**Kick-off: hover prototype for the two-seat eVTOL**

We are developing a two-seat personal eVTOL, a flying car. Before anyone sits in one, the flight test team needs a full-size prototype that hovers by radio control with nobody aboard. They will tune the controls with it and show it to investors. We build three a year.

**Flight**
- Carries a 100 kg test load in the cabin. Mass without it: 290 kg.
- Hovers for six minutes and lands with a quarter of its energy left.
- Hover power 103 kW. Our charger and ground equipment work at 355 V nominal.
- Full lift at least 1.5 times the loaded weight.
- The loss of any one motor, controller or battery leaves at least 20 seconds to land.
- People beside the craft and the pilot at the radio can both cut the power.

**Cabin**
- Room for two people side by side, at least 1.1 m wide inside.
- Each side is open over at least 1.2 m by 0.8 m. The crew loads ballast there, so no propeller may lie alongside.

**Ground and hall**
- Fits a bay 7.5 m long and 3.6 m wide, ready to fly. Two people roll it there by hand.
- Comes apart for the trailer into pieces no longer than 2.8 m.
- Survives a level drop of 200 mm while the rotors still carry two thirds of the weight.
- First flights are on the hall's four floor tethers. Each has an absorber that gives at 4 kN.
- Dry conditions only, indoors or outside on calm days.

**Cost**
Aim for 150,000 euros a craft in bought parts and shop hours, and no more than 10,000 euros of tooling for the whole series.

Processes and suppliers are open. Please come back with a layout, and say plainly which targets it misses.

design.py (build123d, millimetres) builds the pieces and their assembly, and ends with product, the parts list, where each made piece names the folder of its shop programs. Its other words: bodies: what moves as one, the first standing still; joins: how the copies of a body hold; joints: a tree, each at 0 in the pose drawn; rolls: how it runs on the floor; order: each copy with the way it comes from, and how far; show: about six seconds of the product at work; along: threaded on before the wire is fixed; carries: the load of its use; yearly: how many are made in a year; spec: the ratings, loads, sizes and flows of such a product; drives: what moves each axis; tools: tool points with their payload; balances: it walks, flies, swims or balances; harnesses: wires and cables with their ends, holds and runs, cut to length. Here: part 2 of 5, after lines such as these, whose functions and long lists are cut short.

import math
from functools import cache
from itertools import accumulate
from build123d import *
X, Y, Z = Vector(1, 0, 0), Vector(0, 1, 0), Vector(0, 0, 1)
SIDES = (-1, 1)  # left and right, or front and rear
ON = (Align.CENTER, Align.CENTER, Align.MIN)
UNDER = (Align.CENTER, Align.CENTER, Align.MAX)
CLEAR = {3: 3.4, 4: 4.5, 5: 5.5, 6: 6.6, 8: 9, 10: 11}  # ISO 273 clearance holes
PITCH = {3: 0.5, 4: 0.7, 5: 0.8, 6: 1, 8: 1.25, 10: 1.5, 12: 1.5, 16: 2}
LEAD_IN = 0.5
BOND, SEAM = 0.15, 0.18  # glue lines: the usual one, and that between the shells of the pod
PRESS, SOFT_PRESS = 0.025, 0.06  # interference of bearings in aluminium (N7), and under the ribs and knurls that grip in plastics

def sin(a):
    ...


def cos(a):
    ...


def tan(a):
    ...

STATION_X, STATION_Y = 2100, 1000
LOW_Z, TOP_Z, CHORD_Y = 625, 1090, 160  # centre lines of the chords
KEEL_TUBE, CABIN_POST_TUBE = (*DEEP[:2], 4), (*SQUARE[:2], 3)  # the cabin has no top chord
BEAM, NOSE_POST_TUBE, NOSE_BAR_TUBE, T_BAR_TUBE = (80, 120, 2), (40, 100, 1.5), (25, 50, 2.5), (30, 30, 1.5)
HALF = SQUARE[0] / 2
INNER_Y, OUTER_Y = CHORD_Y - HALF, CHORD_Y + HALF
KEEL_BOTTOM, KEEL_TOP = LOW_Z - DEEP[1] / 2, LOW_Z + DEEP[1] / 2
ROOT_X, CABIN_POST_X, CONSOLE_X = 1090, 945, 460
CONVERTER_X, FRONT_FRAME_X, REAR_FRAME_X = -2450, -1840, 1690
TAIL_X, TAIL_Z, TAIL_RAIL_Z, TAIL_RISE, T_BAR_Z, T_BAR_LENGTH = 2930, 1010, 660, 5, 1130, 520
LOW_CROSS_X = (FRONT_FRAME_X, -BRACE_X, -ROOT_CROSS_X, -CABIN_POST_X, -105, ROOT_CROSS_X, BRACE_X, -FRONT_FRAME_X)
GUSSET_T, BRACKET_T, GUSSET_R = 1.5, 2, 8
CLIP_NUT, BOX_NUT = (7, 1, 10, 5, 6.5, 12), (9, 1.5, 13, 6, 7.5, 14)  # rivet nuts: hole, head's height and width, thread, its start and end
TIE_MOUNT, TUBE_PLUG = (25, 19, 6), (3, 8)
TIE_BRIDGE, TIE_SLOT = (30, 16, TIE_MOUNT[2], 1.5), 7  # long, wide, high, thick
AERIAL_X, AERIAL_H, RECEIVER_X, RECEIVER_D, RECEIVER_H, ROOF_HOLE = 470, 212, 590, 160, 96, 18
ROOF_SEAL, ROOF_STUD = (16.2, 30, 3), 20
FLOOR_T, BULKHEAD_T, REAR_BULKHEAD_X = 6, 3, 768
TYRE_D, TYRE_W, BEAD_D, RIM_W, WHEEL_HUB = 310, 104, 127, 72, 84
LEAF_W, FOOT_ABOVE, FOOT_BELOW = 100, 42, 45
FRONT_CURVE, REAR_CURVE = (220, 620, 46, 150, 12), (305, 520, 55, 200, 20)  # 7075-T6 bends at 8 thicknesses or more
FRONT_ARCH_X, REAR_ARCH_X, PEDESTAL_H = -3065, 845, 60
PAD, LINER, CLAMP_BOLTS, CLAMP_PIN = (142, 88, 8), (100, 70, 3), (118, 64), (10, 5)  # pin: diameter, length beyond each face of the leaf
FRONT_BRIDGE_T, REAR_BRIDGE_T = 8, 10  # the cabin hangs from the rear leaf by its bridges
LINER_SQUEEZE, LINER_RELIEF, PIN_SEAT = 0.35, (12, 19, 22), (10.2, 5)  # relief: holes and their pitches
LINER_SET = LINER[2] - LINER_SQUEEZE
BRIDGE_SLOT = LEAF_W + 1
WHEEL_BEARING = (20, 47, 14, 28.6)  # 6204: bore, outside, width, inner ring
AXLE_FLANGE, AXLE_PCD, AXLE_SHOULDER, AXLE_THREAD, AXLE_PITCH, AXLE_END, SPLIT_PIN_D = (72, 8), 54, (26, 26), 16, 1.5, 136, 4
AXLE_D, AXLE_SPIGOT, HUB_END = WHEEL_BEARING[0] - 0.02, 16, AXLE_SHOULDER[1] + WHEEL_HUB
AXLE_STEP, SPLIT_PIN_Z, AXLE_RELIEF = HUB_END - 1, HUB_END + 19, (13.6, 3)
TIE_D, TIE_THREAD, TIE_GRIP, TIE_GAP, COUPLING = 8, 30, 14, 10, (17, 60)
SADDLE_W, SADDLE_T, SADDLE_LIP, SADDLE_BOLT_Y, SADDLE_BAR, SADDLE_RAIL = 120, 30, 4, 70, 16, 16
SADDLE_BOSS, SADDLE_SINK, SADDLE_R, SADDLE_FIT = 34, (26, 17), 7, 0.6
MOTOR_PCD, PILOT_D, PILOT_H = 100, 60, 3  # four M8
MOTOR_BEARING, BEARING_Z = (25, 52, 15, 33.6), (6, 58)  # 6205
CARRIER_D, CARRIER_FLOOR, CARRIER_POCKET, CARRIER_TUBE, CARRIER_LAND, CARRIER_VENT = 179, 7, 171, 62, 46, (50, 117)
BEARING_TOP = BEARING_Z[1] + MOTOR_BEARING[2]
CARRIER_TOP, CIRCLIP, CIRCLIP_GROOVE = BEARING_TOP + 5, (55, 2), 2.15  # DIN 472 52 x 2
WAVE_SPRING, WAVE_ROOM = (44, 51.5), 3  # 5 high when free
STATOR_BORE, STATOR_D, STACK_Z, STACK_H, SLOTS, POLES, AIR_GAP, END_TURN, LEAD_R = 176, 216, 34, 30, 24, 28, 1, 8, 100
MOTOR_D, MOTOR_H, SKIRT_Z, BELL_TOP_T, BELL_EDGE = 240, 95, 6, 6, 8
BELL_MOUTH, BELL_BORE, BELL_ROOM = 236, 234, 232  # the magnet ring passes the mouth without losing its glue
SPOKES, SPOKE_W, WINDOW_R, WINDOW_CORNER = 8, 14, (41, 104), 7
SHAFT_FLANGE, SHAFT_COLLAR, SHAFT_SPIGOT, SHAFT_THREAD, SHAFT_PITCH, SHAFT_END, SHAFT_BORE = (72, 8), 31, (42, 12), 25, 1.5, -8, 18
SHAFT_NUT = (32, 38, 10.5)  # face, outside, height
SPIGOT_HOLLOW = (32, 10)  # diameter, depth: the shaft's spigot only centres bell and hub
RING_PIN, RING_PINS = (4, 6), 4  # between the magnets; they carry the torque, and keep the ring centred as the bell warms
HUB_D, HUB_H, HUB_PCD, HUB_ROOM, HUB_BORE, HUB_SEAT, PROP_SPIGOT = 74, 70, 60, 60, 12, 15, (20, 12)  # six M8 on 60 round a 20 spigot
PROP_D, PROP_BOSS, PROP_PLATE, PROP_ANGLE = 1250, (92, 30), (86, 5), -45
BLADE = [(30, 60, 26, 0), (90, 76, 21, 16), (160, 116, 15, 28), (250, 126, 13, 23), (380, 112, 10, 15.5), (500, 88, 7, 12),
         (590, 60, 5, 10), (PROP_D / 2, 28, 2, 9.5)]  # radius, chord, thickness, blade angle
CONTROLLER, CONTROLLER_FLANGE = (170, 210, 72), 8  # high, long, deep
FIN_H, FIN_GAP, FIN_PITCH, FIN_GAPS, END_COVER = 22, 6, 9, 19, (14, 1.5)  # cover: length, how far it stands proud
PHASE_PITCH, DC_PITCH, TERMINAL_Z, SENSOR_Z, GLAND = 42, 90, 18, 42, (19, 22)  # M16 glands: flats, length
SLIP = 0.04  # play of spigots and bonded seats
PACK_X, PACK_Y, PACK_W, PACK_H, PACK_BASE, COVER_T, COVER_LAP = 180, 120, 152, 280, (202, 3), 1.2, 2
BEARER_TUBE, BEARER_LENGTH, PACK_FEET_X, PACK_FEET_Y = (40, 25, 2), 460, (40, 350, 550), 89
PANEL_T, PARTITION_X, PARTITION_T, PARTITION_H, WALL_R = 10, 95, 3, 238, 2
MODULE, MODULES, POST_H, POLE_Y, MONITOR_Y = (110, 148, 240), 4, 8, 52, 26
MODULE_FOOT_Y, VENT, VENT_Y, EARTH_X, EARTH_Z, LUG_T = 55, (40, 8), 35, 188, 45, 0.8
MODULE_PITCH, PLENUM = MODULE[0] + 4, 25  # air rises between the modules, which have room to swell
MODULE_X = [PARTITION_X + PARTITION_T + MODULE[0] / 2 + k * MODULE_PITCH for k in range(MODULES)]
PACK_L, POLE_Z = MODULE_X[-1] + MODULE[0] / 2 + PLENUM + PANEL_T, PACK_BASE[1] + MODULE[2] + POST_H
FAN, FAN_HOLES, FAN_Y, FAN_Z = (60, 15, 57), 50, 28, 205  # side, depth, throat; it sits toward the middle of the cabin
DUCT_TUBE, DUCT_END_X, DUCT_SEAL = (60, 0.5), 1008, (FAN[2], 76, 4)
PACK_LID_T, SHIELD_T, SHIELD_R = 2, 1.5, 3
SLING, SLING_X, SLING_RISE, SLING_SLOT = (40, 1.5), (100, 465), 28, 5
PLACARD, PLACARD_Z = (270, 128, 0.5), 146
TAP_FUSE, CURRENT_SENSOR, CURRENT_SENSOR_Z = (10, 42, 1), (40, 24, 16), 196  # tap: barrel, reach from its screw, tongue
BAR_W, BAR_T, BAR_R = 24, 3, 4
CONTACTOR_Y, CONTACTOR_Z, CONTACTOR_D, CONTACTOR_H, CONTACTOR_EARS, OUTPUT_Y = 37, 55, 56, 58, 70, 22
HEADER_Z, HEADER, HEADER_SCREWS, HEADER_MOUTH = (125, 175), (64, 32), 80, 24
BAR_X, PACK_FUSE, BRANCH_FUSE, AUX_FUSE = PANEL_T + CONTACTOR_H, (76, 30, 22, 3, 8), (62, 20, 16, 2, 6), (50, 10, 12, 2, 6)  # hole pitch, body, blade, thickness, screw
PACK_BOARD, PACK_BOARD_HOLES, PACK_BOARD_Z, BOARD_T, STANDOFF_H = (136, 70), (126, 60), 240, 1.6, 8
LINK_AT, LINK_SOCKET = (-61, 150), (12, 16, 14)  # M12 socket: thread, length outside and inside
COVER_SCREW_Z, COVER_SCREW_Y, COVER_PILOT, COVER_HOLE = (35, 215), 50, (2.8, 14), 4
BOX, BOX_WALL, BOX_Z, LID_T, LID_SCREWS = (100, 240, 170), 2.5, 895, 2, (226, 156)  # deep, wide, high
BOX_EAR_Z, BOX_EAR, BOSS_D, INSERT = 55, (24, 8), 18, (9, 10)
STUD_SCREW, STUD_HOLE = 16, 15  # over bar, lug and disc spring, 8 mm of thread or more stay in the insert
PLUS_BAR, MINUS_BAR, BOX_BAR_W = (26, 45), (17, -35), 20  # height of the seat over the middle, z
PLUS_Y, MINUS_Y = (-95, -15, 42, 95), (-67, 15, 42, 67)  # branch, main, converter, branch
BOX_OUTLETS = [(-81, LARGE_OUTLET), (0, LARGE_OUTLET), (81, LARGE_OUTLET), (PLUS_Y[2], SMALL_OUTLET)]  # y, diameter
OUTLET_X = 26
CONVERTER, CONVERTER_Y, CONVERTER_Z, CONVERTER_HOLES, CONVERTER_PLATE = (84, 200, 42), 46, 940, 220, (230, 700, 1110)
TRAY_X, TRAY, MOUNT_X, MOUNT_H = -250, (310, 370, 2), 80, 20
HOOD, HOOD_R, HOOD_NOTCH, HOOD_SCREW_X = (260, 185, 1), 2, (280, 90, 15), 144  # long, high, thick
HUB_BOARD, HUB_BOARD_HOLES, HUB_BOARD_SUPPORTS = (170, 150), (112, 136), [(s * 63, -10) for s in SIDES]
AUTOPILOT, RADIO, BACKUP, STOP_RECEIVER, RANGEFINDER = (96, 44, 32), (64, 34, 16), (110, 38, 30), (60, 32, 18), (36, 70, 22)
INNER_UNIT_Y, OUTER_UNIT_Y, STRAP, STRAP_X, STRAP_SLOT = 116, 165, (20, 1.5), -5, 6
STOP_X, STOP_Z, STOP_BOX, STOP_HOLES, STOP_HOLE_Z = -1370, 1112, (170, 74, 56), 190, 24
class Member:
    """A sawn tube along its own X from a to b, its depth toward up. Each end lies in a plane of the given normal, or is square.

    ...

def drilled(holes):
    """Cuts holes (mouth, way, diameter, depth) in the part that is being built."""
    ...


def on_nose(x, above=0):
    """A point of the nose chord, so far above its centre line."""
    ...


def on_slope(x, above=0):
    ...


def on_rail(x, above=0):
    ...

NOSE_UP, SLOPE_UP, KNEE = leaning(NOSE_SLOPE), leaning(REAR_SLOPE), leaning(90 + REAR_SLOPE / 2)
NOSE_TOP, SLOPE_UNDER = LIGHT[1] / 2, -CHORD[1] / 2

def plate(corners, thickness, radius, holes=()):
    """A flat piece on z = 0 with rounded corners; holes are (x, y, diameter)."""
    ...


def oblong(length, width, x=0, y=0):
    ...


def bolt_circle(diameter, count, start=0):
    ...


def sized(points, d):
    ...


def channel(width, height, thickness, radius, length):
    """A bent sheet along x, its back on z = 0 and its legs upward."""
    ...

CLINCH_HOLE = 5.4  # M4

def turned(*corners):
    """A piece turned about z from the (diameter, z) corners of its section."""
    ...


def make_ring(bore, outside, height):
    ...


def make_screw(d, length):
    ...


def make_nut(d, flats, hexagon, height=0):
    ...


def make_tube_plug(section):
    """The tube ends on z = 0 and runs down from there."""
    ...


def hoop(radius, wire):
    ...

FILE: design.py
@cache
def make_tie_mount():
    """A bonded cable tie mount. The cables run along x."""
    with BuildPart() as mount:
        add(plate(oblong(*TIE_MOUNT[:2]), 1.5, 3))
        Box(12, 6, TIE_MOUNT[2], align=ON)
        with Locations((0, 0, 1.5)):
            Box(7, 6, 2.5, align=ON, mode=Mode.SUBTRACT)
    return mount.part


@cache
def make_tie_bridge():
    """A pressed strap that is welded at both feet. The cables run along x."""
    long, wide, high, thick = TIE_BRIDGE
    with BuildPart() as bridge:
        with BuildSketch(Plane.XZ):
            Rectangle(long, 2 * thick)
            RectangleRounded(TIE_SLOT + 2 * thick, 2 * high, 2 * thick)
            RectangleRounded(TIE_SLOT, 2 * (high - thick), thick, mode=Mode.SUBTRACT)
            split(bisect_by=Plane.ZX)
        extrude(amount=wide / 2, both=True)
    return bridge.part


@cache
def make_standoff():
    with BuildPart() as standoff:
        with BuildSketch():
            RegularPolygon(5.5 / 2, 6, major_radius=False)
        extrude(amount=STANDOFF_H)
        Cylinder(3 / 2, 6, align=UNDER)
        with Locations((0, 0, STANDOFF_H)):
            Hole(3 / 2, 6)
    return standoff.part


# ---------------------------------------------------------------- landing gear
class Arch:
    """A leaf with a flat crown, two bowed legs and upright feet. seat: the plane of the frame that its pads are welded to, z up the legs."""

    def __init__(self, seat, crown, radius, angle, ankle, thickness, bridge_t, pinned):
        self.crown, self.radius, self.angle, self.ankle, self.thickness, self.bridge_t = crown, radius, angle, ankle, thickness, bridge_t
        off = PAD[2] + LINER_SET + thickness / 2
        self.place, self.bridge = seat.offset(pinned * off).location, thickness + 2 * LINER_SET + bridge_t
        self.drop = (self.place.position.Z - TYRE_D / 2) / seat.z_dir.Z
        self.leg = (self.drop - FOOT_ABOVE - radius * (1 - cos(angle)) - ankle * cos(angle)) / sin(angle)
        self.foot = crown + radius * sin(angle) + self.leg * cos(angle) + ankle * (1 - sin(angle))
        feet = [Plane((0, s * (self.foot + thickness / 2), -self.drop), x_dir=X, z_dir=Y * s) for s in SIDES]
        self.axles = [self.place * foot.location for foot in feet]
        self.holes = [(foot.from_local_coords((x, y)), -foot.z_dir, d, thickness) for foot in feet
                      for x, y, d in [(0, 0, WHEEL_BEARING[0]), *sized(AXLE_BOLTS, CLEAR[8])]]
        self.holes += [(Vector(0, s * CHORD_Y, pinned * thickness / 2), Z * -pinned, CLAMP_PIN[0] + 0.5, thickness) for s in SIDES]
        self.clamps = [seat.location * Plane((0, s * CHORD_Y, 0), x_dir=X, z_dir=Z * pinned).location for s in SIDES]
        self.backs = [clamp * Pos(0, 0, PAD[2] + self.bridge) for clamp in self.clamps]
        self.tie = self.place * Plane((0, 0, -self.drop), x_dir=X, z_dir=Y).location
        self.tie_length = round(self.foot + thickness / 2 - AXLE_SPIGOT + TIE_GRIP - TIE_GAP)


AXLE_BOLTS = bolt_circle(AXLE_PCD, 4, 45)
FRONT_ARCH = Arch(Plane(on_nose(FRONT_ARCH_X, -NOSE_TOP), x_dir=Y.cross(NOSE_UP), z_dir=NOSE_UP), *FRONT_CURVE, FRONT_BRIDGE_T, -1)
REAR_ARCH = Arch(Plane((REAR_ARCH_X, 0, KEEL_TOP + PEDESTAL_H)), *REAR_CURVE, REAR_BRIDGE_T, 1)
PEDESTAL = Member(KEEL_TUBE, (REAR_ARCH_X, 0, KEEL_TOP), (REAR_ARCH_X, 0, KEEL_TOP + PEDESTAL_H), X)


def make_arch(arch):
    shoulder = arch.crown + arch.radius * tan(arch.angle / 2)
    half = [(shoulder, 0), (arch.foot, (shoulder - arch.foot) * tan(arch.angle)), (arch.foot, -arch.drop - FOOT_BELOW)]
    with BuildPart() as leaf:
        with BuildLine(Plane.YZ) as middle:
            FilletPolyline(*((-y, z) for y, z in reversed(half)), *half, radius=(arch.ankle, arch.radius, arch.radius, arch.ankle))
        with BuildSketch(Plane((0, -arch.foot, half[-1][1]))):
            Rectangle(LEAF_W, arch.thickness)
        sweep(path=middle.wire())
        drilled(arch.holes)
    return leaf.part


@cache
def make_clamp_pad():
    return plate(oblong(*PAD[:2]), PAD[2], 6, sized(oblong(*CLAMP_BOLTS), CLEAR[8]))


@cache
def make_liner():
    """The holes give the squeezed rubber room to spread; the middle one holds the pin."""
    d, x, y = LINER_RELIEF
    return plate(oblong(*LINER[:2]), LINER[2], 3, [(i * x, j * y, d if i or j else CLAMP_PIN[0]) for i in range(-2, 3) for j in range(-1, 2)])


@cache
def make_clamp_bridge(arch):
    """Its back lies on z = 0; the slot takes the leaf between two liners."""
    with BuildPart() as bridge:
        with BuildSketch():
            RectangleRounded(*PAD[:2], 6)
        extrude(amount=arch.bridge)
        with Locations((0, 0, arch.bridge_t)):
            Box(BRIDGE_SLOT, PAD[1], arch.bridge, align=ON, mode=Mode.SUBTRACT)
        with GridLocations(*CLAMP_BOLTS, 2, 2):
            Hole(CLEAR[8] / 2)
        drilled([((0, 0, arch.bridge_t), -Z, *PIN_SEAT)])  # blind, so that the pin is shut in
    return bridge.part


@cache
def make_clamp_pin(arch):
    return make_ring(0, CLAMP_PIN[0], arch.thickness + 2 * CLAMP_PIN[1])


AXLE_TAP = (TIE_D, 18), (TIE_D - PITCH[TIE_D], 24)  # for the tie rod: thread, drilled hole
SPLIT_PIN_HOLE = (-AXLE_THREAD / 2, 0, SPLIT_PIN_Z), X, SPLIT_PIN_D, AXLE_THREAD
WHEEL_SPACER = WHEEL_BEARING[0] + 0.5, AXLE_SHOULDER[0], WHEEL_HUB - 2 * WHEEL_BEARING[2]
AXLE_INBOARD = [(AXLE_D - 2, -AXLE_SPIGOT), (AXLE_D, 1 - AXLE_SPIGOT), (AXLE_D, 0), (AXLE_FLANGE[0], 0)]
AXLE_OUTBOARD = [AXLE_FLANGE, (AXLE_SHOULDER[0] + 6, AXLE_FLANGE[1]), (AXLE_SHOULDER[0], AXLE_FLANGE[1] + 6), AXLE_SHOULDER, (AXLE_D, AXLE_SHOULDER[1]),
                 (AXLE_D, AXLE_STEP - 1), (AXLE_D - 2, AXLE_STEP), (AXLE_THREAD, AXLE_STEP), (AXLE_THREAD, AXLE_END - 1.5), (AXLE_THREAD - 3, AXLE_END)]


@cache
def make_axle():
    with BuildPart() as axle:
        add(turned((0, -AXLE_SPIGOT), *AXLE_INBOARD, *AXLE_OUTBOARD, (0, AXLE_END)))
        with Locations((0, 0, AXLE_STEP)):
            add(make_ring(AXLE_RELIEF[0], AXLE_D, AXLE_RELIEF[1]), mode=Mode.SUBTRACT)
        drilled([((0, 0, -AXLE_SPIGOT), Z, d, depth) for d, depth in AXLE_TAP])
        drilled([SPLIT_PIN_HOLE])
        with Locations(*AXLE_BOLTS):
            Hole(CLEAR[8] / 2)
    return axle.part


@cache
def make_tie_rod(length):
    return turned((0, 0), (TIE_D - 1, 0), (TIE_D, LEAD_IN), (TIE_D, length - LEAD_IN), (TIE_D - 1, length), (0, length))


@cache
def make_castle_nut():
    """DIN 935 M16 x 1.5."""
    with BuildPart() as nut:
        add(make_nut(AXLE_THREAD, 24, 13, 19))
        with Locations(*(Location((0, 0, 13), a) for a in (0, 60, 120))):
            Box(30, 4.5, 6, align=ON, mode=Mode.SUBTRACT)
    return nut.part


@cache
def make_split_pin():
    """ISO 1234 4 x 32, its legs spread."""
    with BuildPart() as pin:
        Cylinder(1.8, 26, rotation=(0, 90, 0))
        with Locations((15.5, 0)):
            add(hoop(3, 2.4))
        with Locations(Location((-12, 0), 140), Location((-12, 0), -140)):
            Box(7, 1.6, 2.6, align=(Align.MIN, Align.CENTER, Align.CENTER))
    return pin.part


def make_wheel_spacer():
    return make_ring(*WHEEL_SPACER)


@cache
def make_rim():
    """A two-part aluminium rim, about its middle."""
    seat, hub, inside = WHEEL_BEARING[1] - PRESS, WHEEL_HUB / 2, WHEEL_HUB / 2 - WHEEL_BEARING[2]
    half = [(seat - 5, inside), (seat, inside), (seat, hub), (seat + 9, hub), (seat + 14, 4), (BEAD_D - 14, 4), (BEAD_D - 6, RIM_W / 2 + 3),
            (BEAD_D + 20, RIM_W / 2 + 3), (BEAD_D + 20, RIM_W / 2), (BEAD_D, RIM_W / 2)]
    with BuildPart() as rim:
        add(turned(*half, *((d, -z) for d, z in reversed(half))))
        with BuildSketch():
            with PolarLocations(42, 6):
                RegularPolygon(7.5, 6)
        extrude(amount=11, both=True)
        with Locations((42 * cos(30), 42 * sin(30))):
            Cylinder(4, 30, align=ON)  # valve
    return rim.part


@cache
def make_tyre():
    middle, tall = (TYRE_D + BEAD_D) / 4, (TYRE_D - BEAD_D) / 2
    with BuildPart() as tyre:
        with BuildSketch(Plane.XZ):
            with Locations((middle, 0)):
                RectangleRounded(tall, TYRE_W, 43)
            with Locations((BEAD_D / 2 + 8, 0)):
                Rectangle(16, RIM_W)
            with Locations((BEAD_D / 2, RIM_W), (BEAD_D / 2, -RIM_W)):
                Rectangle(22, RIM_W, mode=Mode.SUBTRACT)
            with Locations((middle, 0)):
                RegularPolygon(tall / 2 - 7, 8, major_radius=False, rotation=22.5, mode=Mode.SUBTRACT)  # the air
            with Locations(*((TYRE_D / 2 - sunk, s * z) for z, sunk in ((9, 0), (25, 3)) for s in SIDES)):
                Rectangle(8, 3, mode=Mode.SUBTRACT)  # ribbed tread
        revolve(axis=Axis.Z)
    return tyre.part


# ---------------------------------------------------------------- lift drive
MOTOR_SCREWS, PROP_SCREWS, HUB_SCREWS = bolt_circle(MOTOR_PCD, 4, 45), bolt_circle(HUB_PCD, 6), bolt_circle(HUB_PCD, 6, 30)
SADDLE_BOLTS = [(0, s * SADDLE_BOLT_Y) for s in SIDES]
SADDLE_TAP, SADDLE_SIDE_TAP, HUB_TAP = (20, 26), (15, 20), (18, 24)  # depths of thread and drilled hole
SADDLE_SIDE_HOLES = [(Vector(x, y, -SADDLE_T / 2), X * (-1 if x > 0 else 1)) for x, y in oblong(SADDLE_W, 2 * SADDLE_BOLT_Y)]
BELL_UNDER = MOTOR_H - BELL_TOP_T
FLANGE_Z = BELL_UNDER - SHAFT_FLANGE[1]


def tapped(at, along, d, depths):
    return [(at, along, d, depths[0]), (at, along, d - PITCH[d], depths[1])]


@cache
def saddle_outline():
    rail_x = MOTOR_SCREWS[0][0]
    with BuildSketch() as outline:
        with Locations(*SADDLE_BOLTS):
            Rectangle(SADDLE_W, SADDLE_BAR)
            Circle(SADDLE_BOSS / 2)
        with Locations((rail_x, 0), (-rail_x, 0)):
            Rectangle(SADDLE_RAIL, 2 * SADDLE_BOLT_Y)
        fillet([v for v in outline.vertices() if abs(v.X) < SADDLE_W / 2 - 1], SADDLE_R)
    return outline.face()


@cache
def make_saddle():
    """The motor stands on z = 0; the groove underneath sits on the outrigger."""
    with BuildPart() as saddle:
        extrude(saddle_outline(), amount=SADDLE_T + SADDLE_LIP, dir=-Z)
        with Locations((0, 0, -SADDLE_T)):
            Box(BEAM[0] + SADDLE_FIT, 3 * SADDLE_BOLT_Y, SADDLE_LIP, align=UNDER, mode=Mode.SUBTRACT)
        Hole(PILOT_D / 2, PILOT_H + 1)
        with Locations(*SADDLE_BOLTS):
            CounterBoreHole(CLEAR[10] / 2, SADDLE_SINK[0] / 2, SADDLE_SINK[1])
        drilled([hole for x, y in MOTOR_SCREWS for hole in tapped((x, y, 0), -Z, 8, SADDLE_TAP)])
        drilled([hole for at, along in SADDLE_SIDE_HOLES for hole in tapped(at, along, 6, SADDLE_SIDE_TAP)])
    return saddle.part


SEAT_D, STATOR_SEAT, STACK_TOP = MOTOR_BEARING[1] - PRESS, STATOR_BORE - SLIP, STACK_Z + STACK_H
CARRIER_FOOT = [(PILOT_D - 1.1, -PILOT_H), (PILOT_D - 0.1, LEAD_IN - PILOT_H), (PILOT_D - 0.1, 0), (CARRIER_D - 4, 0), (CARRIER_D, 2)]
CARRIER_HEAD = [(CARRIER_D, STACK_Z), (STATOR_SEAT, STACK_Z), (STATOR_SEAT, STACK_TOP - 1), (STATOR_SEAT - 2, STACK_TOP), (CARRIER_TUBE, STACK_TOP), (CARRIER_TUBE, CARRIER_TOP)]
SLIDING_SEAT, SPRING_FLOOR = MOTOR_BEARING[1] + 0.01, BEARING_Z[0] + MOTOR_BEARING[2] + WAVE_ROOM  # H6
CARRIER_BORE = [(SEAT_D + 1, CARRIER_TOP), (SEAT_D, CARRIER_TOP - LEAD_IN), (SEAT_D, BEARING_Z[1]), (CARRIER_LAND, BEARING_Z[1]),
                (CARRIER_LAND, SPRING_FLOOR), (SLIDING_SEAT, SPRING_FLOOR), (SLIDING_SEAT, LEAD_IN - PILOT_H), (SLIDING_SEAT + 1, -PILOT_H)]


@cache
def make_carrier():
    """Carries the stator on its rim and both bearings in its tube: the upper one between shoulder and circlip, the lower one sliding on a wave spring."""
    with BuildPart() as carrier:
        add(turned(*CARRIER_FOOT, *CARRIER_HEAD, *CARRIER_BORE))
        with Locations((0, 0, BEARING_TOP)):
            Cylinder(CIRCLIP[0] / 2, CIRCLIP_GROOVE, align=ON, mode=Mode.SUBTRACT)
        with BuildSketch(Plane.XY.offset(CARRIER_FLOOR)):
            Circle(CARRIER_POCKET / 2)
            Circle(CARRIER_TUBE / 2, mode=Mode.SUBTRACT)
        extrude(amount=CARRIER_TOP, mode=Mode.SUBTRACT)
        with PolarLocations(CARRIER_VENT[1] / 2, 4):
            Hole(CARRIER_VENT[0] / 2)
        with Locations(*MOTOR_SCREWS):
            Hole(CLEAR[8] / 2)
    return carrier.part


TOOTH_W, COIL_W, COIL_R, LEAD_Z = 9, 22, (94, 105), STACK_Z - END_TURN - 4


@cache
def make_stator():
    with BuildPart() as stack:
        with BuildSketch(Plane.XY.offset(STACK_Z)):
            Circle(COIL_R[0] - 1)
            with PolarLocations(LEAD_R, SLOTS):
                Rectangle(16, TOOTH_W)
            with PolarLocations(COIL_R[1] + 2.2, SLOTS):
                Rectangle(4, COIL_W)
            Circle(STATOR_D / 2, mode=Mode.INTERSECT)
            Circle(STATOR_BORE / 2, mode=Mode.SUBTRACT)
        extrude(amount=STACK_H)
    return stack.part


@cache
def make_winding():
    with BuildPart() as coil:
        with BuildSketch(Plane.YZ) as turns:
            Rectangle(COIL_W, STACK_H + 2 * END_TURN)
            chamfer(turns.vertices(), END_TURN / 2)
            Rectangle(TOOTH_W, STACK_H, mode=Mode.SUBTRACT)
        extrude(amount=COIL_R[1] - COIL_R[0])
    with BuildPart() as winding:
        with Locations((0, 0, LEAD_Z)):
            add(make_ring(2 * COIL_R[0] + 2, 2 * COIL_R[1] - 1, 5))  # the phase rings
        with Locations((0, 0, STACK_Z + STACK_H / 2)):
            with PolarLocations(COIL_R[0], SLOTS):
                add(coil.part)
    return winding.part


RING_PIN_HOLES = [(Vector(x, y, STACK_Z + STACK_H / 2), -Vector(x, y).normalized(), *RING_PIN) for x, y in bolt_circle(MOTOR_D, RING_PINS, 45)]


@cache
def make_magnet_ring():
    with BuildPart() as ring:
        with BuildSketch(Plane.XY.offset(STACK_Z)):
            Circle(BELL_BORE / 2 - BOND)
            Circle(BELL_BORE / 2 - 4, mode=Mode.SUBTRACT)
            with PolarLocations(STATOR_D / 2 + AIR_GAP, POLES):
                Rectangle(5, 20, align=(Align.MIN, Align.CENTER))
        extrude(amount=STACK_H)
        drilled(RING_PIN_HOLES)
    return ring.part


@cache
def bell_window():
    half = 180 / SPOKES
    apex = SPOKE_W / 2 / sin(half)
    with BuildSketch() as window:
        Polygon((apex, 0), (apex + MOTOR_D, -MOTOR_D * tan(half)), (apex + MOTOR_D, MOTOR_D * tan(half)), align=None)
        Circle(WINDOW_R[1], mode=Mode.INTERSECT)
        Circle(WINDOW_R[0], mode=Mode.SUBTRACT)
        fillet(window.vertices(), WINDOW_CORNER)
    return window.face()


BELL_INSIDE = [(BELL_MOUTH, SKIRT_Z), (BELL_MOUTH, STACK_Z - 3), (BELL_BORE, STACK_Z), (BELL_BORE, STACK_TOP), (BELL_ROOM, STACK_TOP), (BELL_ROOM, BELL_UNDER - 2),
               (BELL_ROOM - 4, BELL_UNDER), (SHAFT_SPIGOT[0] + 1, BELL_UNDER), (SHAFT_SPIGOT[0], BELL_UNDER + LEAD_IN), (SHAFT_SPIGOT[0], MOTOR_H)]


@cache
def make_bell():
    with BuildPart() as bell:
        add(turned(*BELL_INSIDE, (MOTOR_D, MOTOR_H), (MOTOR_D, SKIRT_Z)))
        fillet(bell.edges().filter_by(GeomType.CIRCLE).group_by(Axis.Z)[-1].sort_by(SortBy.RADIUS)[-1], BELL_EDGE)
        with BuildSketch(Plane.XY.offset(BELL_UNDER)):
            with PolarLocations(0, SPOKES):
                add(bell_window())
        extrude(amount=BELL_TOP_T, dir=Z, mode=Mode.SUBTRACT)
        drilled([((x, y, BELL_UNDER), Z, CLEAR[6], BELL_TOP_T) for x, y in HUB_SCREWS] + RING_PIN_HOLES)
    return bell.part


SHAFT_D, SHAFT_SLIDE, SHAFT_TOP = MOTOR_BEARING[0] + 0.01, MOTOR_BEARING[0], BELL_UNDER + SHAFT_SPIGOT[1]  # upper seat k5; its bearing passes over the lower one, h5
SHAFT_STEPS, RELIEF_D, RELIEF_W = (BEARING_Z[0] + 2, BEARING_Z[1]), (22.7, 24.4), 3  # where each seat begins, and the relief before it
BEARING_SPACER = MOTOR_BEARING[0] + 0.3, SHAFT_COLLAR, BEARING_Z[1] - BEARING_Z[0] - MOTOR_BEARING[2]
SHAFT_TIP = [(SHAFT_THREAD - 2, SHAFT_END), (SHAFT_THREAD, SHAFT_END + 1)]
SHAFT_NECK = [(SHAFT_COLLAR, BEARING_TOP), (SHAFT_COLLAR, FLANGE_Z - 3), (SHAFT_COLLAR + 6, FLANGE_Z), (SHAFT_FLANGE[0], FLANGE_Z)]
SHAFT_HEAD = [(SHAFT_FLANGE[0], BELL_UNDER), (SHAFT_SPIGOT[0] - SLIP, BELL_UNDER), (SHAFT_SPIGOT[0] - SLIP, SHAFT_TOP - 1), (SHAFT_SPIGOT[0] - SLIP - 2, SHAFT_TOP)]
SHAFT_MOUTH = [(SPIGOT_HOLLOW[0], SHAFT_TOP), *((d, SHAFT_TOP - SPIGOT_HOLLOW[1]) for d in (SPIGOT_HOLLOW[0], SHAFT_BORE))]


@cache
def make_shaft():
    with BuildPart() as shaft:
        seats = [(SHAFT_SLIDE, SHAFT_STEPS[1] - 1), (SHAFT_D, SHAFT_STEPS[1] - 1), (SHAFT_D, BEARING_TOP)]
        add(turned((SHAFT_BORE, SHAFT_END), *SHAFT_TIP, *seats, *SHAFT_NECK, *SHAFT_HEAD, *SHAFT_MOUTH))
        for d, z in zip(RELIEF_D, SHAFT_STEPS):
            with Locations((0, 0, z - RELIEF_W)):
                add(make_ring(d, SHAFT_COLLAR, RELIEF_W), mode=Mode.SUBTRACT)
        with Locations(*HUB_SCREWS):
            Hole(6 / 2)  # M6
    return shaft.part


def make_bearing_spacer():
    return make_ring(*BEARING_SPACER)


@cache
def make_shaft_nut():
    """Self-locking slotted nut, M25 x 1.5."""
    face, outside, height = SHAFT_NUT
    with BuildPart() as nut:
        add(turned((SHAFT_THREAD, 0), (face, 0), (outside, 2), (outside, height), (SHAFT_THREAD, height)))
        with PolarLocations(outside / 2, 4):
            Box(4, 5, height, align=ON, mode=Mode.SUBTRACT)
    return nut.part


HUB_INSIDE = [(SHAFT_SPIGOT[0] + 1, 0), (SHAFT_SPIGOT[0], LEAD_IN), (SHAFT_SPIGOT[0], HUB_ROOM), (HUB_BORE, HUB_ROOM)]
HUB_NOSE = [(PROP_SPIGOT[0] - SLIP - 2, HUB_H + PROP_SPIGOT[1]), (PROP_SPIGOT[0] - SLIP, HUB_H + PROP_SPIGOT[1] - 1), (PROP_SPIGOT[0] - SLIP, HUB_H), (HUB_D - 2, HUB_H), (HUB_D, HUB_H - 1)]


@cache
def make_hub():
    with BuildPart() as hub:
        add(turned(*HUB_INSIDE, (HUB_BORE, HUB_H + PROP_SPIGOT[1]), *HUB_NOSE, (HUB_D, 0)))
        with Locations(*((x, y, HUB_H) for x, y in HUB_SCREWS)):
            CounterBoreHole(CLEAR[6] / 2, CLEAR[10] / 2, HUB_H - HUB_SEAT)
        drilled([hole for x, y in PROP_SCREWS for hole in tapped((x, y, HUB_H), -Z, 8, HUB_TAP)])
    return hub.part


@cache
def make_prop_plate():
    with BuildPart() as disc:
        Cylinder(PROP_PLATE[0] / 2, PROP_PLATE[1], align=ON)
        Hole(PROP_SPIGOT[0] / 2)
        with Locations(*PROP_SCREWS):
            Hole(CLEAR[8] / 2)
    return disc.part


AEROFOIL = [[(-0.6, -0.1), (-0.1, 0.8), (0.33, 0.7), (0.4, 0)], [(0.4, 0), (0.34, -0.55), (-0.1, -0.5), (-0.6, -0.18)]]  # back and face, in chords and thicknesses


@cache
def make_propeller(sense):
    """Two blades that lift toward +z when they turn in this sense about it (1: anticlockwise from above)."""
    with BuildPart() as blade:
        for radius, chord, thickness, angle in BLADE:
            with BuildSketch(Plane((radius, 0, 0), x_dir=(0, cos(angle), sense * sin(angle)), z_dir=X)):
                with BuildLine():
                    back, face = [Bezier(*((sense * u * chord, v * thickness) for u, v in side)) for side in AEROFOIL]
                    Line(face @ 1, back @ 0)
                make_face()
        loft()
    with BuildPart() as propeller:
        Cylinder(PROP_BOSS[0] / 2, PROP_BOSS[1])
        with PolarLocations(0, 2):
            add(blade.part)
        Hole(PROP_SPIGOT[0] / 2)
        with Locations(*PROP_SCREWS):
            Hole(8.4 / 2)
    return propeller.part


CONTROLLER_SCREWS = oblong(BEAM[1] + SADDLE_T, 2 * SADDLE_BOLT_Y)


@cache
def make_controller():
    """A sealed inverter on z = 0, its fins outward and upright in the downwash. Phases and sensor enter at +y, supply and command at -y.

    Each power lead is gripped by a gland and screwed into a terminal behind the end cover; the terminals are not drawn
    """
    high, long, deep = CONTROLLER
    cover, proud = END_COVER
    glands = [(k * PHASE_PITCH, 1) for k in (-1, 0, 1)] + [(s * DC_PITCH / 2, -1) for s in SIDES]
    with BuildPart() as case:
        with GridLocations(0, long - cover, 1, 2):
            Box(high, cover, deep, align=ON)
        fillet(case.edges().filter_by(Axis.Y).group_by(Axis.Z)[-1], 4)
        Box(high - 2 * proud, long - 2 * cover, deep - proud, align=ON)
        with Locations((0, 0, deep)):
            with GridLocations(0, FIN_PITCH, 1, FIN_GAPS):
                Box(high, FIN_GAP, FIN_H + proud, align=UNDER, mode=Mode.SUBTRACT)
        with Locations(*((x, y, deep) for x, y in CONTROLLER_SCREWS)):
            CounterBoreHole(CLEAR[6] / 2, 6.5, deep - CONTROLLER_FLANGE)
        with Locations(*(Plane((x, side * long / 2, TERMINAL_Z), x_dir=X, z_dir=Y * side) for x, side in glands)):
            add(make_nut(6.6, *GLAND))
        with Locations(*(Plane((x, side * long / 2, z), z_dir=Y * side) for side in SIDES for x, z in oblong(high - 16, deep - 16, 0, deep / 2))):
            add(make_screw(4, 6))  # the covers' screws
        for side, socket in zip(SIDES, ((8, 12, 10), (5, 8, 8))):  # M12 and M8 sockets
            with Locations(Plane((0, side * long / 2, SENSOR_Z), z_dir=Y * -side)):
                add(make_ring(*socket), mode=Mode.SUBTRACT)
    return case.part


# ---------------------------------------------------------------- battery pack
PACK_FEET = [(x, s * PACK_FEET_Y) for x in PACK_FEET_X for s in SIDES]
WALL_X = (PANEL_T / 2, PACK_L - PANEL_T / 2)
WALL_SCREWS = [*((Vector(0, s * PACK_W / 2, z), Y * -s) for s in SIDES for z in COVER_SCREW_Z),
               *((Vector(0, s * COVER_SCREW_Y, PACK_H), -Z) for s in SIDES), *((Vector(0, s * COVER_SCREW_Y, PACK_BASE[1]), Z) for s in SIDES)]
WALL_HOLES = [(Vector(at.Y, at.Z, PANEL_T / 2), Vector(way.Y, way.Z, 0), *COVER_PILOT) for at, way in WALL_SCREWS]
CONTACTOR_SCREWS = oblong(2 * CONTACTOR_Y, CONTACTOR_EARS, 0, CONTACTOR_Z)
HEADER_HOLES = [(s * HEADER_SCREWS / 2, z) for z in HEADER_Z for s in SIDES]
PACK_STANDOFFS = oblong(*PACK_BOARD_HOLES, 0, PACK_BOARD_Z)
PANEL_THREADS = sized(CONTACTOR_SCREWS + HEADER_HOLES, 5) + sized(PACK_STANDOFFS, 3) + [(*LINK_AT, LINK_SOCKET[0])]
MODULE_FEET = [(x, s * MODULE_FOOT_Y) for x in MODULE_X for s in SIDES]
FAN_SCREWS = oblong(FAN_HOLES, FAN_HOLES)
WALL_THREADS = [(FAN_Y + y, FAN_Z + z, 4) for y, z in FAN_SCREWS]
WALL_OUTLINE = oblong(PACK_W, PACK_H - PACK_BASE[1], 0, (PACK_H + PACK_BASE[1]) / 2)


@cache
def make_pack_base():
    screws = [(x, s * COVER_SCREW_Y, COVER_HOLE) for x in WALL_X for s in SIDES]
    studs = [(EARTH_X, s * PACK_FEET_Y, 5) for s in SIDES]
    with BuildPart() as base:
        add(plate(oblong(PACK_L + 6, PACK_BASE[0], PACK_L / 2 - 1), PACK_BASE[1], 8, [*sized(PACK_FEET, CLEAR[8]), *sized(MODULE_FEET, CLEAR[6]), *screws, *studs]))
        with BuildSketch():
            with Locations(*((x, s * (PACK_W / 2 + COVER_T + SLING_SLOT / 2)) for x in SLING_X for s in SIDES)):
                SlotCenterToCenter(SLING[0], SLING_SLOT)
            with Locations(*((x, s * VENT_Y) for x in (BAR_X, *(x + MODULE_PITCH / 2 for x in MODULE_X[:-1])) for s in SIDES)):
                SlotOverall(*VENT, rotation=90)
        extrude(amount=PACK_BASE[1], mode=Mode.SUBTRACT)
    return base.part


@cache
def make_rear_wall():
    """Air enters by the base and leaves through the fan on this wall."""
    with BuildPart() as wall:
        add(plate(WALL_OUTLINE, PANEL_T, WALL_R, [(FAN_Y, FAN_Z, FAN[2]), *WALL_THREADS]))
        drilled(WALL_HOLES)
    return wall.part


@cache
def make_fan():
    """Blows toward -z."""
    side, depth, throat = FAN
    with BuildPart() as fan:
        add(plate(oblong(side, side), depth, 4, [(0, 0, throat), *sized(FAN_SCREWS, CLEAR[4])]))
        Cylinder(throat / 4, depth - 1, align=ON)
        with PolarLocations(0.37 * throat, 4, 45):
            Box(0.3 * throat, 3, 2, align=ON)
        with Locations((0, 0, 0.55 * depth)):
            with PolarLocations(0.34 * throat, 7):
                Box(throat / 4, 12, 1, rotation=(45, 0, 0))
    return fan.part


@cache
def make_front_panel():
    with BuildPart() as panel:
        add(plate(WALL_OUTLINE, PANEL_T, WALL_R, PANEL_THREADS))
        with BuildSketch():
            with Locations(*((0, z) for z in HEADER_Z)):
                RectangleRounded(HEADER[0] + 1, HEADER[1] + 1, 5)
        extrude(amount=PANEL_T, mode=Mode.SUBTRACT)
        drilled(WALL_HOLES)
    return panel.part


@cache
def make_partition():
    return plate(oblong(MODULE[1], PARTITION_H, 0, PACK_BASE[1] + PARTITION_H / 2), PARTITION_T, WALL_R)


COVER_L, COVER_EDGE, COVER_FOOT = PACK_L + 2 * COVER_LAP, COVER_SCREW_Y - 8, PACK_BASE[1] + 0.5
PACK_TOP, SHIELD = PACK_H + COVER_T + PACK_LID_T, (MODULE[1], PACK_H - PACK_BASE[1] - MODULE[2], SHIELD_T, SHIELD_R, PACK_L - 2 * PANEL_T - 0.4)
DUCT = Member(DUCT_TUBE, (REAR_BULKHEAD_X, 0, 0), (DUCT_END_X, 0, 0))


@cache
def make_pack_cover():
    """One side with a ledge for the lid, about the middle of the pack's length."""
    side, top = PACK_W / 2 + COVER_T / 2, PACK_H + COVER_T / 2
    with BuildPart() as cover:
        with BuildLine(Plane.YZ) as middle:
            FilletPolyline((side, COVER_FOOT), (side, top), (COVER_EDGE, top), radius=WALL_R + COVER_T / 2)
        with BuildSketch(Plane((0, side, COVER_FOOT))):
            Rectangle(COVER_L, COVER_T)
        sweep(path=middle.wire())
        drilled([(at + X * (x - PACK_L / 2), -way, COVER_HOLE, COVER_T) for x in WALL_X for at, way in WALL_SCREWS if at.Y > 0 and way.Z <= 0])
        drilled([((0, PACK_W / 2, EARTH_Z), Y, 5, COVER_T)])
    return cover.part


@cache
def make_pack_lid():
    """One plate on both covers; 1000 N on its middle sinks it 8 mm, and the pole screws lie 18 below."""
    return plate(oblong(COVER_L, PACK_W + 2 * COVER_T, PACK_L / 2), PACK_LID_T, 4, [(x, s * COVER_SCREW_Y, COVER_HOLE) for x in WALL_X for s in SIDES])


@cache
def make_pack_shield():
    """Stands on the modules, from wall to wall, between the bars and the metal of the case."""
    return channel(*SHIELD)


@cache
def make_placard():
    return plate(oblong(*PLACARD[:2]), PLACARD[2], 4)


@cache
def make_sling():
    """Under the base and through its slots; the slack over the lid is the handle."""
    side = PACK_W / 2 + COVER_T
    with BuildPart() as sling:
        with BuildSketch(Plane.YZ):
            for more, mode in ((SLING[1], Mode.ADD), (0, Mode.SUBTRACT)):
                with BuildLine():
                    legs = Polyline((-side - more, PACK_TOP + more / 2), (-side - more, -more), (side + more, -more), (side + more, PACK_TOP + more / 2))
                    ThreePointArc(legs @ 1, (0, PACK_TOP + SLING_RISE + more), legs @ 0)
                make_face(mode=mode)
        extrude(amount=SLING[0] / 2, both=True)
    return sling.part


def bar(holes, width, d):
    """A straight copper bar along x."""
    return plate(oblong(holes[-1] - holes[0] + width, width, (holes[0] + holes[-1]) / 2), BAR_T, BAR_R, [(x, 0, CLEAR[d]) for x in holes])


@cache
def make_module_link():
    return bar((0, MODULE_PITCH), BAR_W, 8)


@cache
def make_output_bar():
    return bar((CONTACTOR_Z, *HEADER_Z), BAR_W, 8)


PLUS_LEAD = (BAR_X + PACK_FUSE[3], CONTACTOR_Z + PACK_FUSE[0], [(MODULE_X[0], POLE_Y)])  # x of the upright leg, z of its hole, way over the modules
MINUS_LEAD = (BAR_X, CONTACTOR_Z, [(92, -POLE_Y), (124, 0), (MODULE_X[-1] - 75, 0), (MODULE_X[-1] - 40, POLE_Y), (MODULE_X[-1], POLE_Y)])

def lead_outline(start, way):
    """The flat run of a lead bar from x = start, of even width along its middle line."""
    points = [Vector(start, way[0][1]), *(Vector(p) for p in way[:-1]), Vector(way[-1]) + X * BAR_W / 2]
    normals = [Z.cross(b - a).normalized() for a, b in zip(points, points[1:])]
    mitres = [(m + n) / (1 + m.dot(n)) * (BAR_W / 2) for m, n in zip(normals[:1] + normals, normals + normals[-1:])]
    return [p - m for p, m in zip(points, mitres)] + [p + m for p, m in zip(points, mitres)][::-1]


def lead_bar(x, hole_z, way):
    """Runs forward from a module's pole and bends down behind the front panel."""
    y, bend_end = way[0][1], x + BAR_T + BAR_R
    with BuildPart() as lead:
        with BuildLine() as middle:
            FilletPolyline((x + BAR_T / 2, y, hole_z - BAR_W / 2), (x + BAR_T / 2, y, POLE_Z + BAR_T / 2), (bend_end + 1, y, POLE_Z + BAR_T / 2), radius=BAR_R + BAR_T / 2)
        with BuildSketch(Plane((x + BAR_T / 2, y, hole_z - BAR_W / 2))):
            Rectangle(BAR_T, BAR_W)
        sweep(path=middle.wire())
        with BuildSketch(Plane.XY.offset(POLE_Z)):
            Polygon(*lead_outline(bend_end + 1, way), align=None)
        extrude(amount=BAR_T)
        drilled([((x, y, hole_z), X, CLEAR[8], BAR_T), ((*way[-1], POLE_Z), Z, CLEAR[8], BAR_T)])
    return lead.part


@cache
def make_plus_lead():
    return lead_bar(*PLUS_LEAD)


@cache
def make_minus_lead():
    return lead_bar(*MINUS_LEAD)


@cache
def make_module():
    """24 pouch cells with fire barriers and a monitor board; plus lies at +y."""
    with BuildPart() as module:
        Box(*MODULE, align=ON)
        fillet(module.edges().filter_by(Axis.Z), 4)
        with Locations(*((0, s * POLE_Y, MODULE[2] + POST_H) for s in SIDES)):
            Cylinder(11, POST_H, align=UNDER)
            Hole(8 / 2, 15)
        with Locations(*((0, s * MONITOR_Y, MODULE[2]) for s in SIDES)):
            Box(12.5, 6, 6, align=UNDER, mode=Mode.SUBTRACT)
        drilled([((0, s * MODULE_FOOT_Y, 0), Z, 6, 12) for s in SIDES])
    return module.part


@cache
def make_contactor():
    with BuildPart() as contactor:
        with BuildSketch():
            SlotCenterToCenter(CONTACTOR_EARS, 14, rotation=90)
        extrude(amount=5)
        Cylinder(CONTACTOR_D / 2, CONTACTOR_H - 15, align=ON)
        with Locations(*((s * (CONTACTOR_Y - OUTPUT_Y), 0, CONTACTOR_H) for s in SIDES)):
            Cylinder(10, 15, align=UNDER)
            Hole(8 / 2, 15)
        with GridLocations(0, CONTACTOR_EARS, 1, 2):
            Hole(CLEAR[5] / 2)
    return contactor.part


@cache
def make_header():
    """A two-pole SB175 panel socket. The panel's face is z = 0 and the mouth lies at -z."""
    with BuildPart() as header:
        with BuildSketch():
            RectangleRounded(HEADER_SCREWS + 14, HEADER[1] + 8, 6)
        extrude(amount=-5)
        with BuildSketch(Plane.XY.offset(-HEADER_MOUTH)):
            RectangleRounded(*HEADER, 5)
        extrude(amount=HEADER_MOUTH + BAR_X - 15)
        with Locations(*((s * 14.5, 0, -HEADER_MOUTH) for s in SIDES)):
            Box(26, 26, 12, align=ON, mode=Mode.SUBTRACT)
        with Locations(*((s * OUTPUT_Y, 0, BAR_X) for s in SIDES)):
            Cylinder(9, 15, align=UNDER)
            Hole(8 / 2, 15)
        with GridLocations(HEADER_SCREWS, 0, 2, 1):
            Hole(CLEAR[5] / 2)
    return header.part


@cache
def make_link_socket():
    d, outside, inside = LINK_SOCKET
    with BuildPart() as socket:
        with BuildSketch():
            RegularPolygon(17 / 2, 6, major_radius=False)
        extrude(amount=-5)
        with Locations((0, 0, -outside)):
            Cylinder(d / 2, outside + inside, align=ON)
            Cylinder(4.2, 9, align=ON, mode=Mode.SUBTRACT)
    return socket.part


@cache
def make_fuse(pitch, body, blade, thickness, screw):
    """A bolted fuse link along x from its first hole, the blades on z = 0."""
    with BuildPart() as fuse:
        with Locations((pitch / 2, 0, thickness / 2)):
            Box(pitch + blade, blade, thickness)
            Cylinder(body / 2, pitch - 3.8 * screw, rotation=(0, 90, 0))
        with Locations((0, 0), (pitch, 0)):
            Hole(CLEAR[screw] / 2)
    return fuse.part


@cache
def make_tap_fuse():
    """An insulated fuse on a ring tongue, along x; its wire leaves the far end."""
    barrel, reach, tongue = TAP_FUSE
    with BuildPart() as fuse:
        Cylinder(8, tongue, align=ON)
        Box(barrel + 4, 6, tongue, align=(Align.MIN, Align.CENTER, Align.MIN))
        with BuildSketch(Plane.YZ.offset(barrel)):
            RectangleRounded(barrel, barrel, 3, align=(Align.CENTER, Align.MIN))
        extrude(amount=reach - barrel)
        Hole(8.4 / 2)
    return fuse.part


@cache
def make_current_sensor():
    with BuildPart() as sensor:
        add(make_unit(*CURRENT_SENSOR))
        Box(BAR_W + 2 * BOND, BAR_T + 2 * BOND, CURRENT_SENSOR[2], align=ON, mode=Mode.SUBTRACT)
    return sensor.part


@cache
def make_pack_board():
    return plate(oblong(*PACK_BOARD), BOARD_T, 3, sized(oblong(*PACK_BOARD_HOLES), 3.2))


# ---------------------------------------------------------------- distribution box
FUSE_SEAT = PLUS_BAR[0] + BAR_T
BOX_STUDS = [*((PLUS_BAR[0], y, PLUS_BAR[1]) for y in PLUS_Y), *((MINUS_BAR[0], y, MINUS_BAR[1]) for y in MINUS_Y),
             *((FUSE_SEAT, PLUS_Y[k], PLUS_BAR[1] - BRANCH_FUSE[0]) for k in (0, 3)), (FUSE_SEAT, PLUS_Y[2], PLUS_BAR[1] - AUX_FUSE[0])]
STUD_GRIPS = [BAR_T + BRANCH_FUSE[3] * fused for fused in (1, 0, 1, 1, 0, 0, 0, 0)] + [BRANCH_FUSE[3]] * 3
STUDS_USED = [(room, stud) for room in range(4) for stud, at in enumerate(BOX_STUDS) if room < 2 or at[1] != PLUS_Y[2]]  # no converters at the rear
EAR_X = HALF + BOX_NUT[1]


@cache
def make_box_case():
    """Two rooms back to back, one for each pack."""
    deep, wide, high = BOX
    with BuildPart() as room:
        with BuildSketch(Plane.YZ):
            RectangleRounded(wide, high, 7)
        extrude(amount=deep / 2)
        with BuildSketch(Plane.YZ.offset(BOX_WALL / 2)):
            Rectangle(wide - 2 * BOX_WALL, high - 2 * BOX_WALL)
            with GridLocations(wide, high, 2, 2):
                RectangleRounded(26, 26, 6, mode=Mode.SUBTRACT)
        extrude(amount=deep / 2, mode=Mode.SUBTRACT)
        for x, y, z in BOX_STUDS:
            with Locations(Plane((x, y, z), z_dir=X)):
                Cylinder(BOSS_D / 2, x, align=UNDER)
                Hole((INSERT[0] - SOFT_PRESS) / 2, STUD_HOLE)
        drilled([((OUTLET_X, y, -high / 2), Z, d, BOX_WALL) for y, d in BOX_OUTLETS])
        drilled([((deep / 2, y, z), -X, *COVER_PILOT) for y, z in oblong(*LID_SCREWS)])
    with BuildPart() as case:
        with PolarLocations(0, 2):
            add(room.part)
        with BuildSketch(Plane.YZ.offset(EAR_X)):
            with GridLocations(0, 2 * BOX_EAR_Z, 1, 2):
                SlotCenterToCenter(2 * CHORD_Y, BOX_EAR[0])
            Rectangle(wide - BOX_WALL, high, mode=Mode.SUBTRACT)
            with GridLocations(2 * CHORD_Y, 2 * BOX_EAR_Z, 2, 2):
                Circle(CLEAR[6] / 2, mode=Mode.SUBTRACT)
        extrude(amount=BOX_EAR[1])
    return case.part


@cache
def make_box_lid():
    return plate(oblong(*BOX[1:]), LID_T, 7, sized(oblong(*LID_SCREWS), COVER_HOLE))


@cache
def make_plus_bar():
    return bar(PLUS_Y, BOX_BAR_W, 6)


@cache
def make_minus_bar():
    return bar(MINUS_Y, BOX_BAR_W, 6)


@cache
def make_converter():
    wide, high, deep = CONVERTER
    with BuildPart() as converter:
        add(plate(oblong(wide, CONVERTER_HOLES + 18), 3, 5, [(0, s * CONVERTER_HOLES / 2, CLEAR[5]) for s in SIDES]))
        Box(wide, high, deep, align=ON)
        with Locations((0, 0, deep)):
            with GridLocations(11, 0, 7, 1):
                Box(7, high, 12, align=UNDER, mode=Mode.SUBTRACT)
    return converter.part


# ---------------------------------------------------------------- avionics
TRAY_MOUNTS, TRAY_STANDOFFS, HOOD_SCREWS = oblong(2 * MOUNT_X, 2 * CHORD_Y), oblong(*HUB_BOARD_HOLES), oblong(2 * HOOD_SCREW_X, 2 * CHORD_Y)


def make_tray():
    with BuildPart() as tray:
        add(plate(oblong(*TRAY[:2]), TRAY[2], 12, sized(TRAY_MOUNTS, CLEAR[6]) + sized(TRAY_STANDOFFS, CLEAR[3]) + sized(HOOD_SCREWS, CLINCH_HOLE)))
        with BuildSketch():
            with Locations(*((STRAP_X, INNER_UNIT_Y + s * (BACKUP[1] + STRAP_SLOT) / 2) for s in SIDES)):
                SlotCenterToCenter(STRAP[0], STRAP_SLOT)
        extrude(amount=TRAY[2], mode=Mode.SUBTRACT)
    return tray.part


def make_strap():
    """Round the backup battery and through the tray."""
    wide, thick = STRAP
    with BuildPart() as strap:
        with BuildSketch(Plane.YZ):
            with Locations((0, (BACKUP[2] - TRAY[2]) / 2)):
                RectangleRounded(BACKUP[1] + 2 * thick, BACKUP[2] + TRAY[2] + 2 * thick, thick)
                Rectangle(BACKUP[1], BACKUP[2] + TRAY[2], mode=Mode.SUBTRACT)
        extrude(amount=wide / 2, both=True)
    return strap.part


def make_hood():
    """A top hat on four feet; the cables leave between them."""
    long, high, thick = HOOD
    half = [((long - thick) / 2, high - thick / 2), ((long - thick) / 2, thick / 2), (TRAY[0] / 2, thick / 2)]
    with BuildPart() as hood:
        with BuildLine(Plane.XZ) as middle:
            FilletPolyline(*((-x, z) for x, z in reversed(half)), *half, radius=HOOD_R + thick / 2)
        with BuildSketch(Plane.YZ.offset(-TRAY[0] / 2)):
            Rectangle(TRAY[1], thick, align=(Align.CENTER, Align.MIN))
        sweep(path=middle.wire())
        with BuildSketch(Plane.YZ):
            RectangleRounded(HOOD_NOTCH[0], 2 * HOOD_NOTCH[1], HOOD_NOTCH[2])
        extrude(amount=TRAY[0], both=True, mode=Mode.SUBTRACT)
        drilled([((x, y, 0), Z, CLEAR[4], thick) for x, y in HOOD_SCREWS])
    return hood.part


def make_interlock_board():
    return plate(oblong(*HUB_BOARD), BOARD_T, 3, sized(TRAY_STANDOFFS, 3.2))


def make_support():
    return turned((0, 0), (10, 0), (8.4, -STANDOFF_H), (0, -STANDOFF_H))


@cache
def make_mount():
    return turned((0, -18), (6, -18), (6, 0), (20, 0), (20, MOUNT_H), (6, MOUNT_H), (6, MOUNT_H - 7), (0, MOUNT_H - 7))


def make_unit(length, width, height):
    """The case of a bought electronic unit."""
    with BuildPart() as case:
        with BuildSketch():
            RectangleRounded(length, width, 4)
        extrude(amount=height)
        chamfer(case.edges().group_by(Axis.Z)[-1], 1)
    return case.part


STOP_BUTTON_X, KEY_X = 42, -45


def make_stop_station():
    with BuildPart() as station:
        add(plate(oblong(STOP_HOLES + 18, STOP_BOX[1]), 4, 6, [(s * STOP_HOLES / 2, STOP_HOLE_Z, CLEAR[5]) for s in SIDES]))
        with BuildSketch():
            RectangleRounded(*STOP_BOX[:2], 14)
        extrude(amount=STOP_BOX[2])
        fillet(station.edges().group_by(Axis.Z)[-1], 4)
        with Locations(Plane((KEY_X, -STOP_BOX[1] / 2, STOP_BOX[2] / 2), z_dir=-Y)):
            add(make_ring(8.4, 12, 12))  # M12 socket for the ground supply
    return station.part


def make_stop_guard():
    with BuildPart() as guard:
        add(turned((30, 0), (64, 0), (98, 22), (98, 44), (90, 44), (90, 24), (58, 4), (30, 4)))
        with Locations((0, 0, 44)):
            Cylinder(24, 100, rotation=(0, 90, 0), mode=Mode.SUBTRACT)
    return guard.part


def make_stop_button():
    return turned((0, 0), (29, 0), (29, 11), (18, 11), (18, 20), (40, 20), (40, 32), (30, 39), (0, 39))


def make_key():
    with BuildPart() as key:
        Cylinder(15, 9, align=ON)
        with BuildSketch(Plane.YZ):
            Rectangle(8, 26, align=(Align.CENTER, Align.MIN))
            with Locations((0, 32)):
                RectangleRounded(24, 20, 7)
        extrude(amount=1, both=True)
    return key.part


def make_aerial():
    return turned((0, -ROOF_STUD), (16, -ROOF_STUD), (16, 0), (30, 0), (28, 8), (12, 22), (9, 60), (8, AERIAL_H), (0, AERIAL_H))


def make_receiver():
    with BuildPart() as dome:
        with BuildSketch(Plane.XZ):
            with BuildLine():
                foot = Polyline((0, RECEIVER_H), (0, -ROOF_STUD), (8, -ROOF_STUD), (8, 0), (15, 0), (RECEIVER_D / 2, 3), (RECEIVER_D / 2, RECEIVER_H - 36))
                TangentArc(foot @ 0, foot @ 1, tangent=(1, 0))
            make_face()
        revolve(axis=Axis.Z)
    return dome.part


# ---------------------------------------------------------------- places
def facing(at, way, x_way=None):
    return Plane(at, x_dir=x_way, z_dir=way).location


def both(place):
    """The left and the right copy of something that lies in the plane of the chords."""
    return [Pos(0, s * CHORD_Y) * place for s in SIDES]


def spread(places, points, z=0, turn=Location()):
    """The same points in each of several places."""
    return [place * Pos(x, y, z) * turn for place in places for x, y in points]


def plugs(member, places, ends=SIDES):
    """Plugs in the first end (-1), the last end (1) or both ends of the member's copies."""
    return [at * facing((member.length * (end > 0), 0, 0), X * end, Y) * make_tube_plug(member.section) for at in places for end in ends]


def gussets(*faces):
    """Plates whose inner faces lie at these y; positive ways lie toward +y."""
    return [facing((0, y + GUSSET_T * (way > 0), 0), -Y, X) for y, way in faces]


OVER, ABOUT, ORIGIN = Rot(180, 0, 0), Rot(0, 0, 180), [(0, 0)]
ENDS = (ABOUT, Location())  # front, rear
CORNERS = [(end, side) for end in SIDES for side in SIDES]
CORNER_NAMES = ("front left", "front right", "rear left", "rear right")
OUTSIDE = gussets(*((s * OUTER_Y, s) for s in SIDES))
CROSS_Z = KEEL_BOTTOM + HALF
CROSS_AT = [*((x, CROSS_Z) for x in LOW_CROSS_X), (-CABIN_POST_X, TOP_Z),
            (CONVERTER_X, on_nose(CONVERTER_X).Z), (CONVERTER_X, TOP_Z), (-STATION_X, TOP_Z), (FRONT_FRAME_X, TOP_Z),
            (REAR_FRAME_X, on_slope(REAR_FRAME_X).Z), (STATION_X, TAIL_Z), (TAIL_X, on_rail(TAIL_X).Z)]
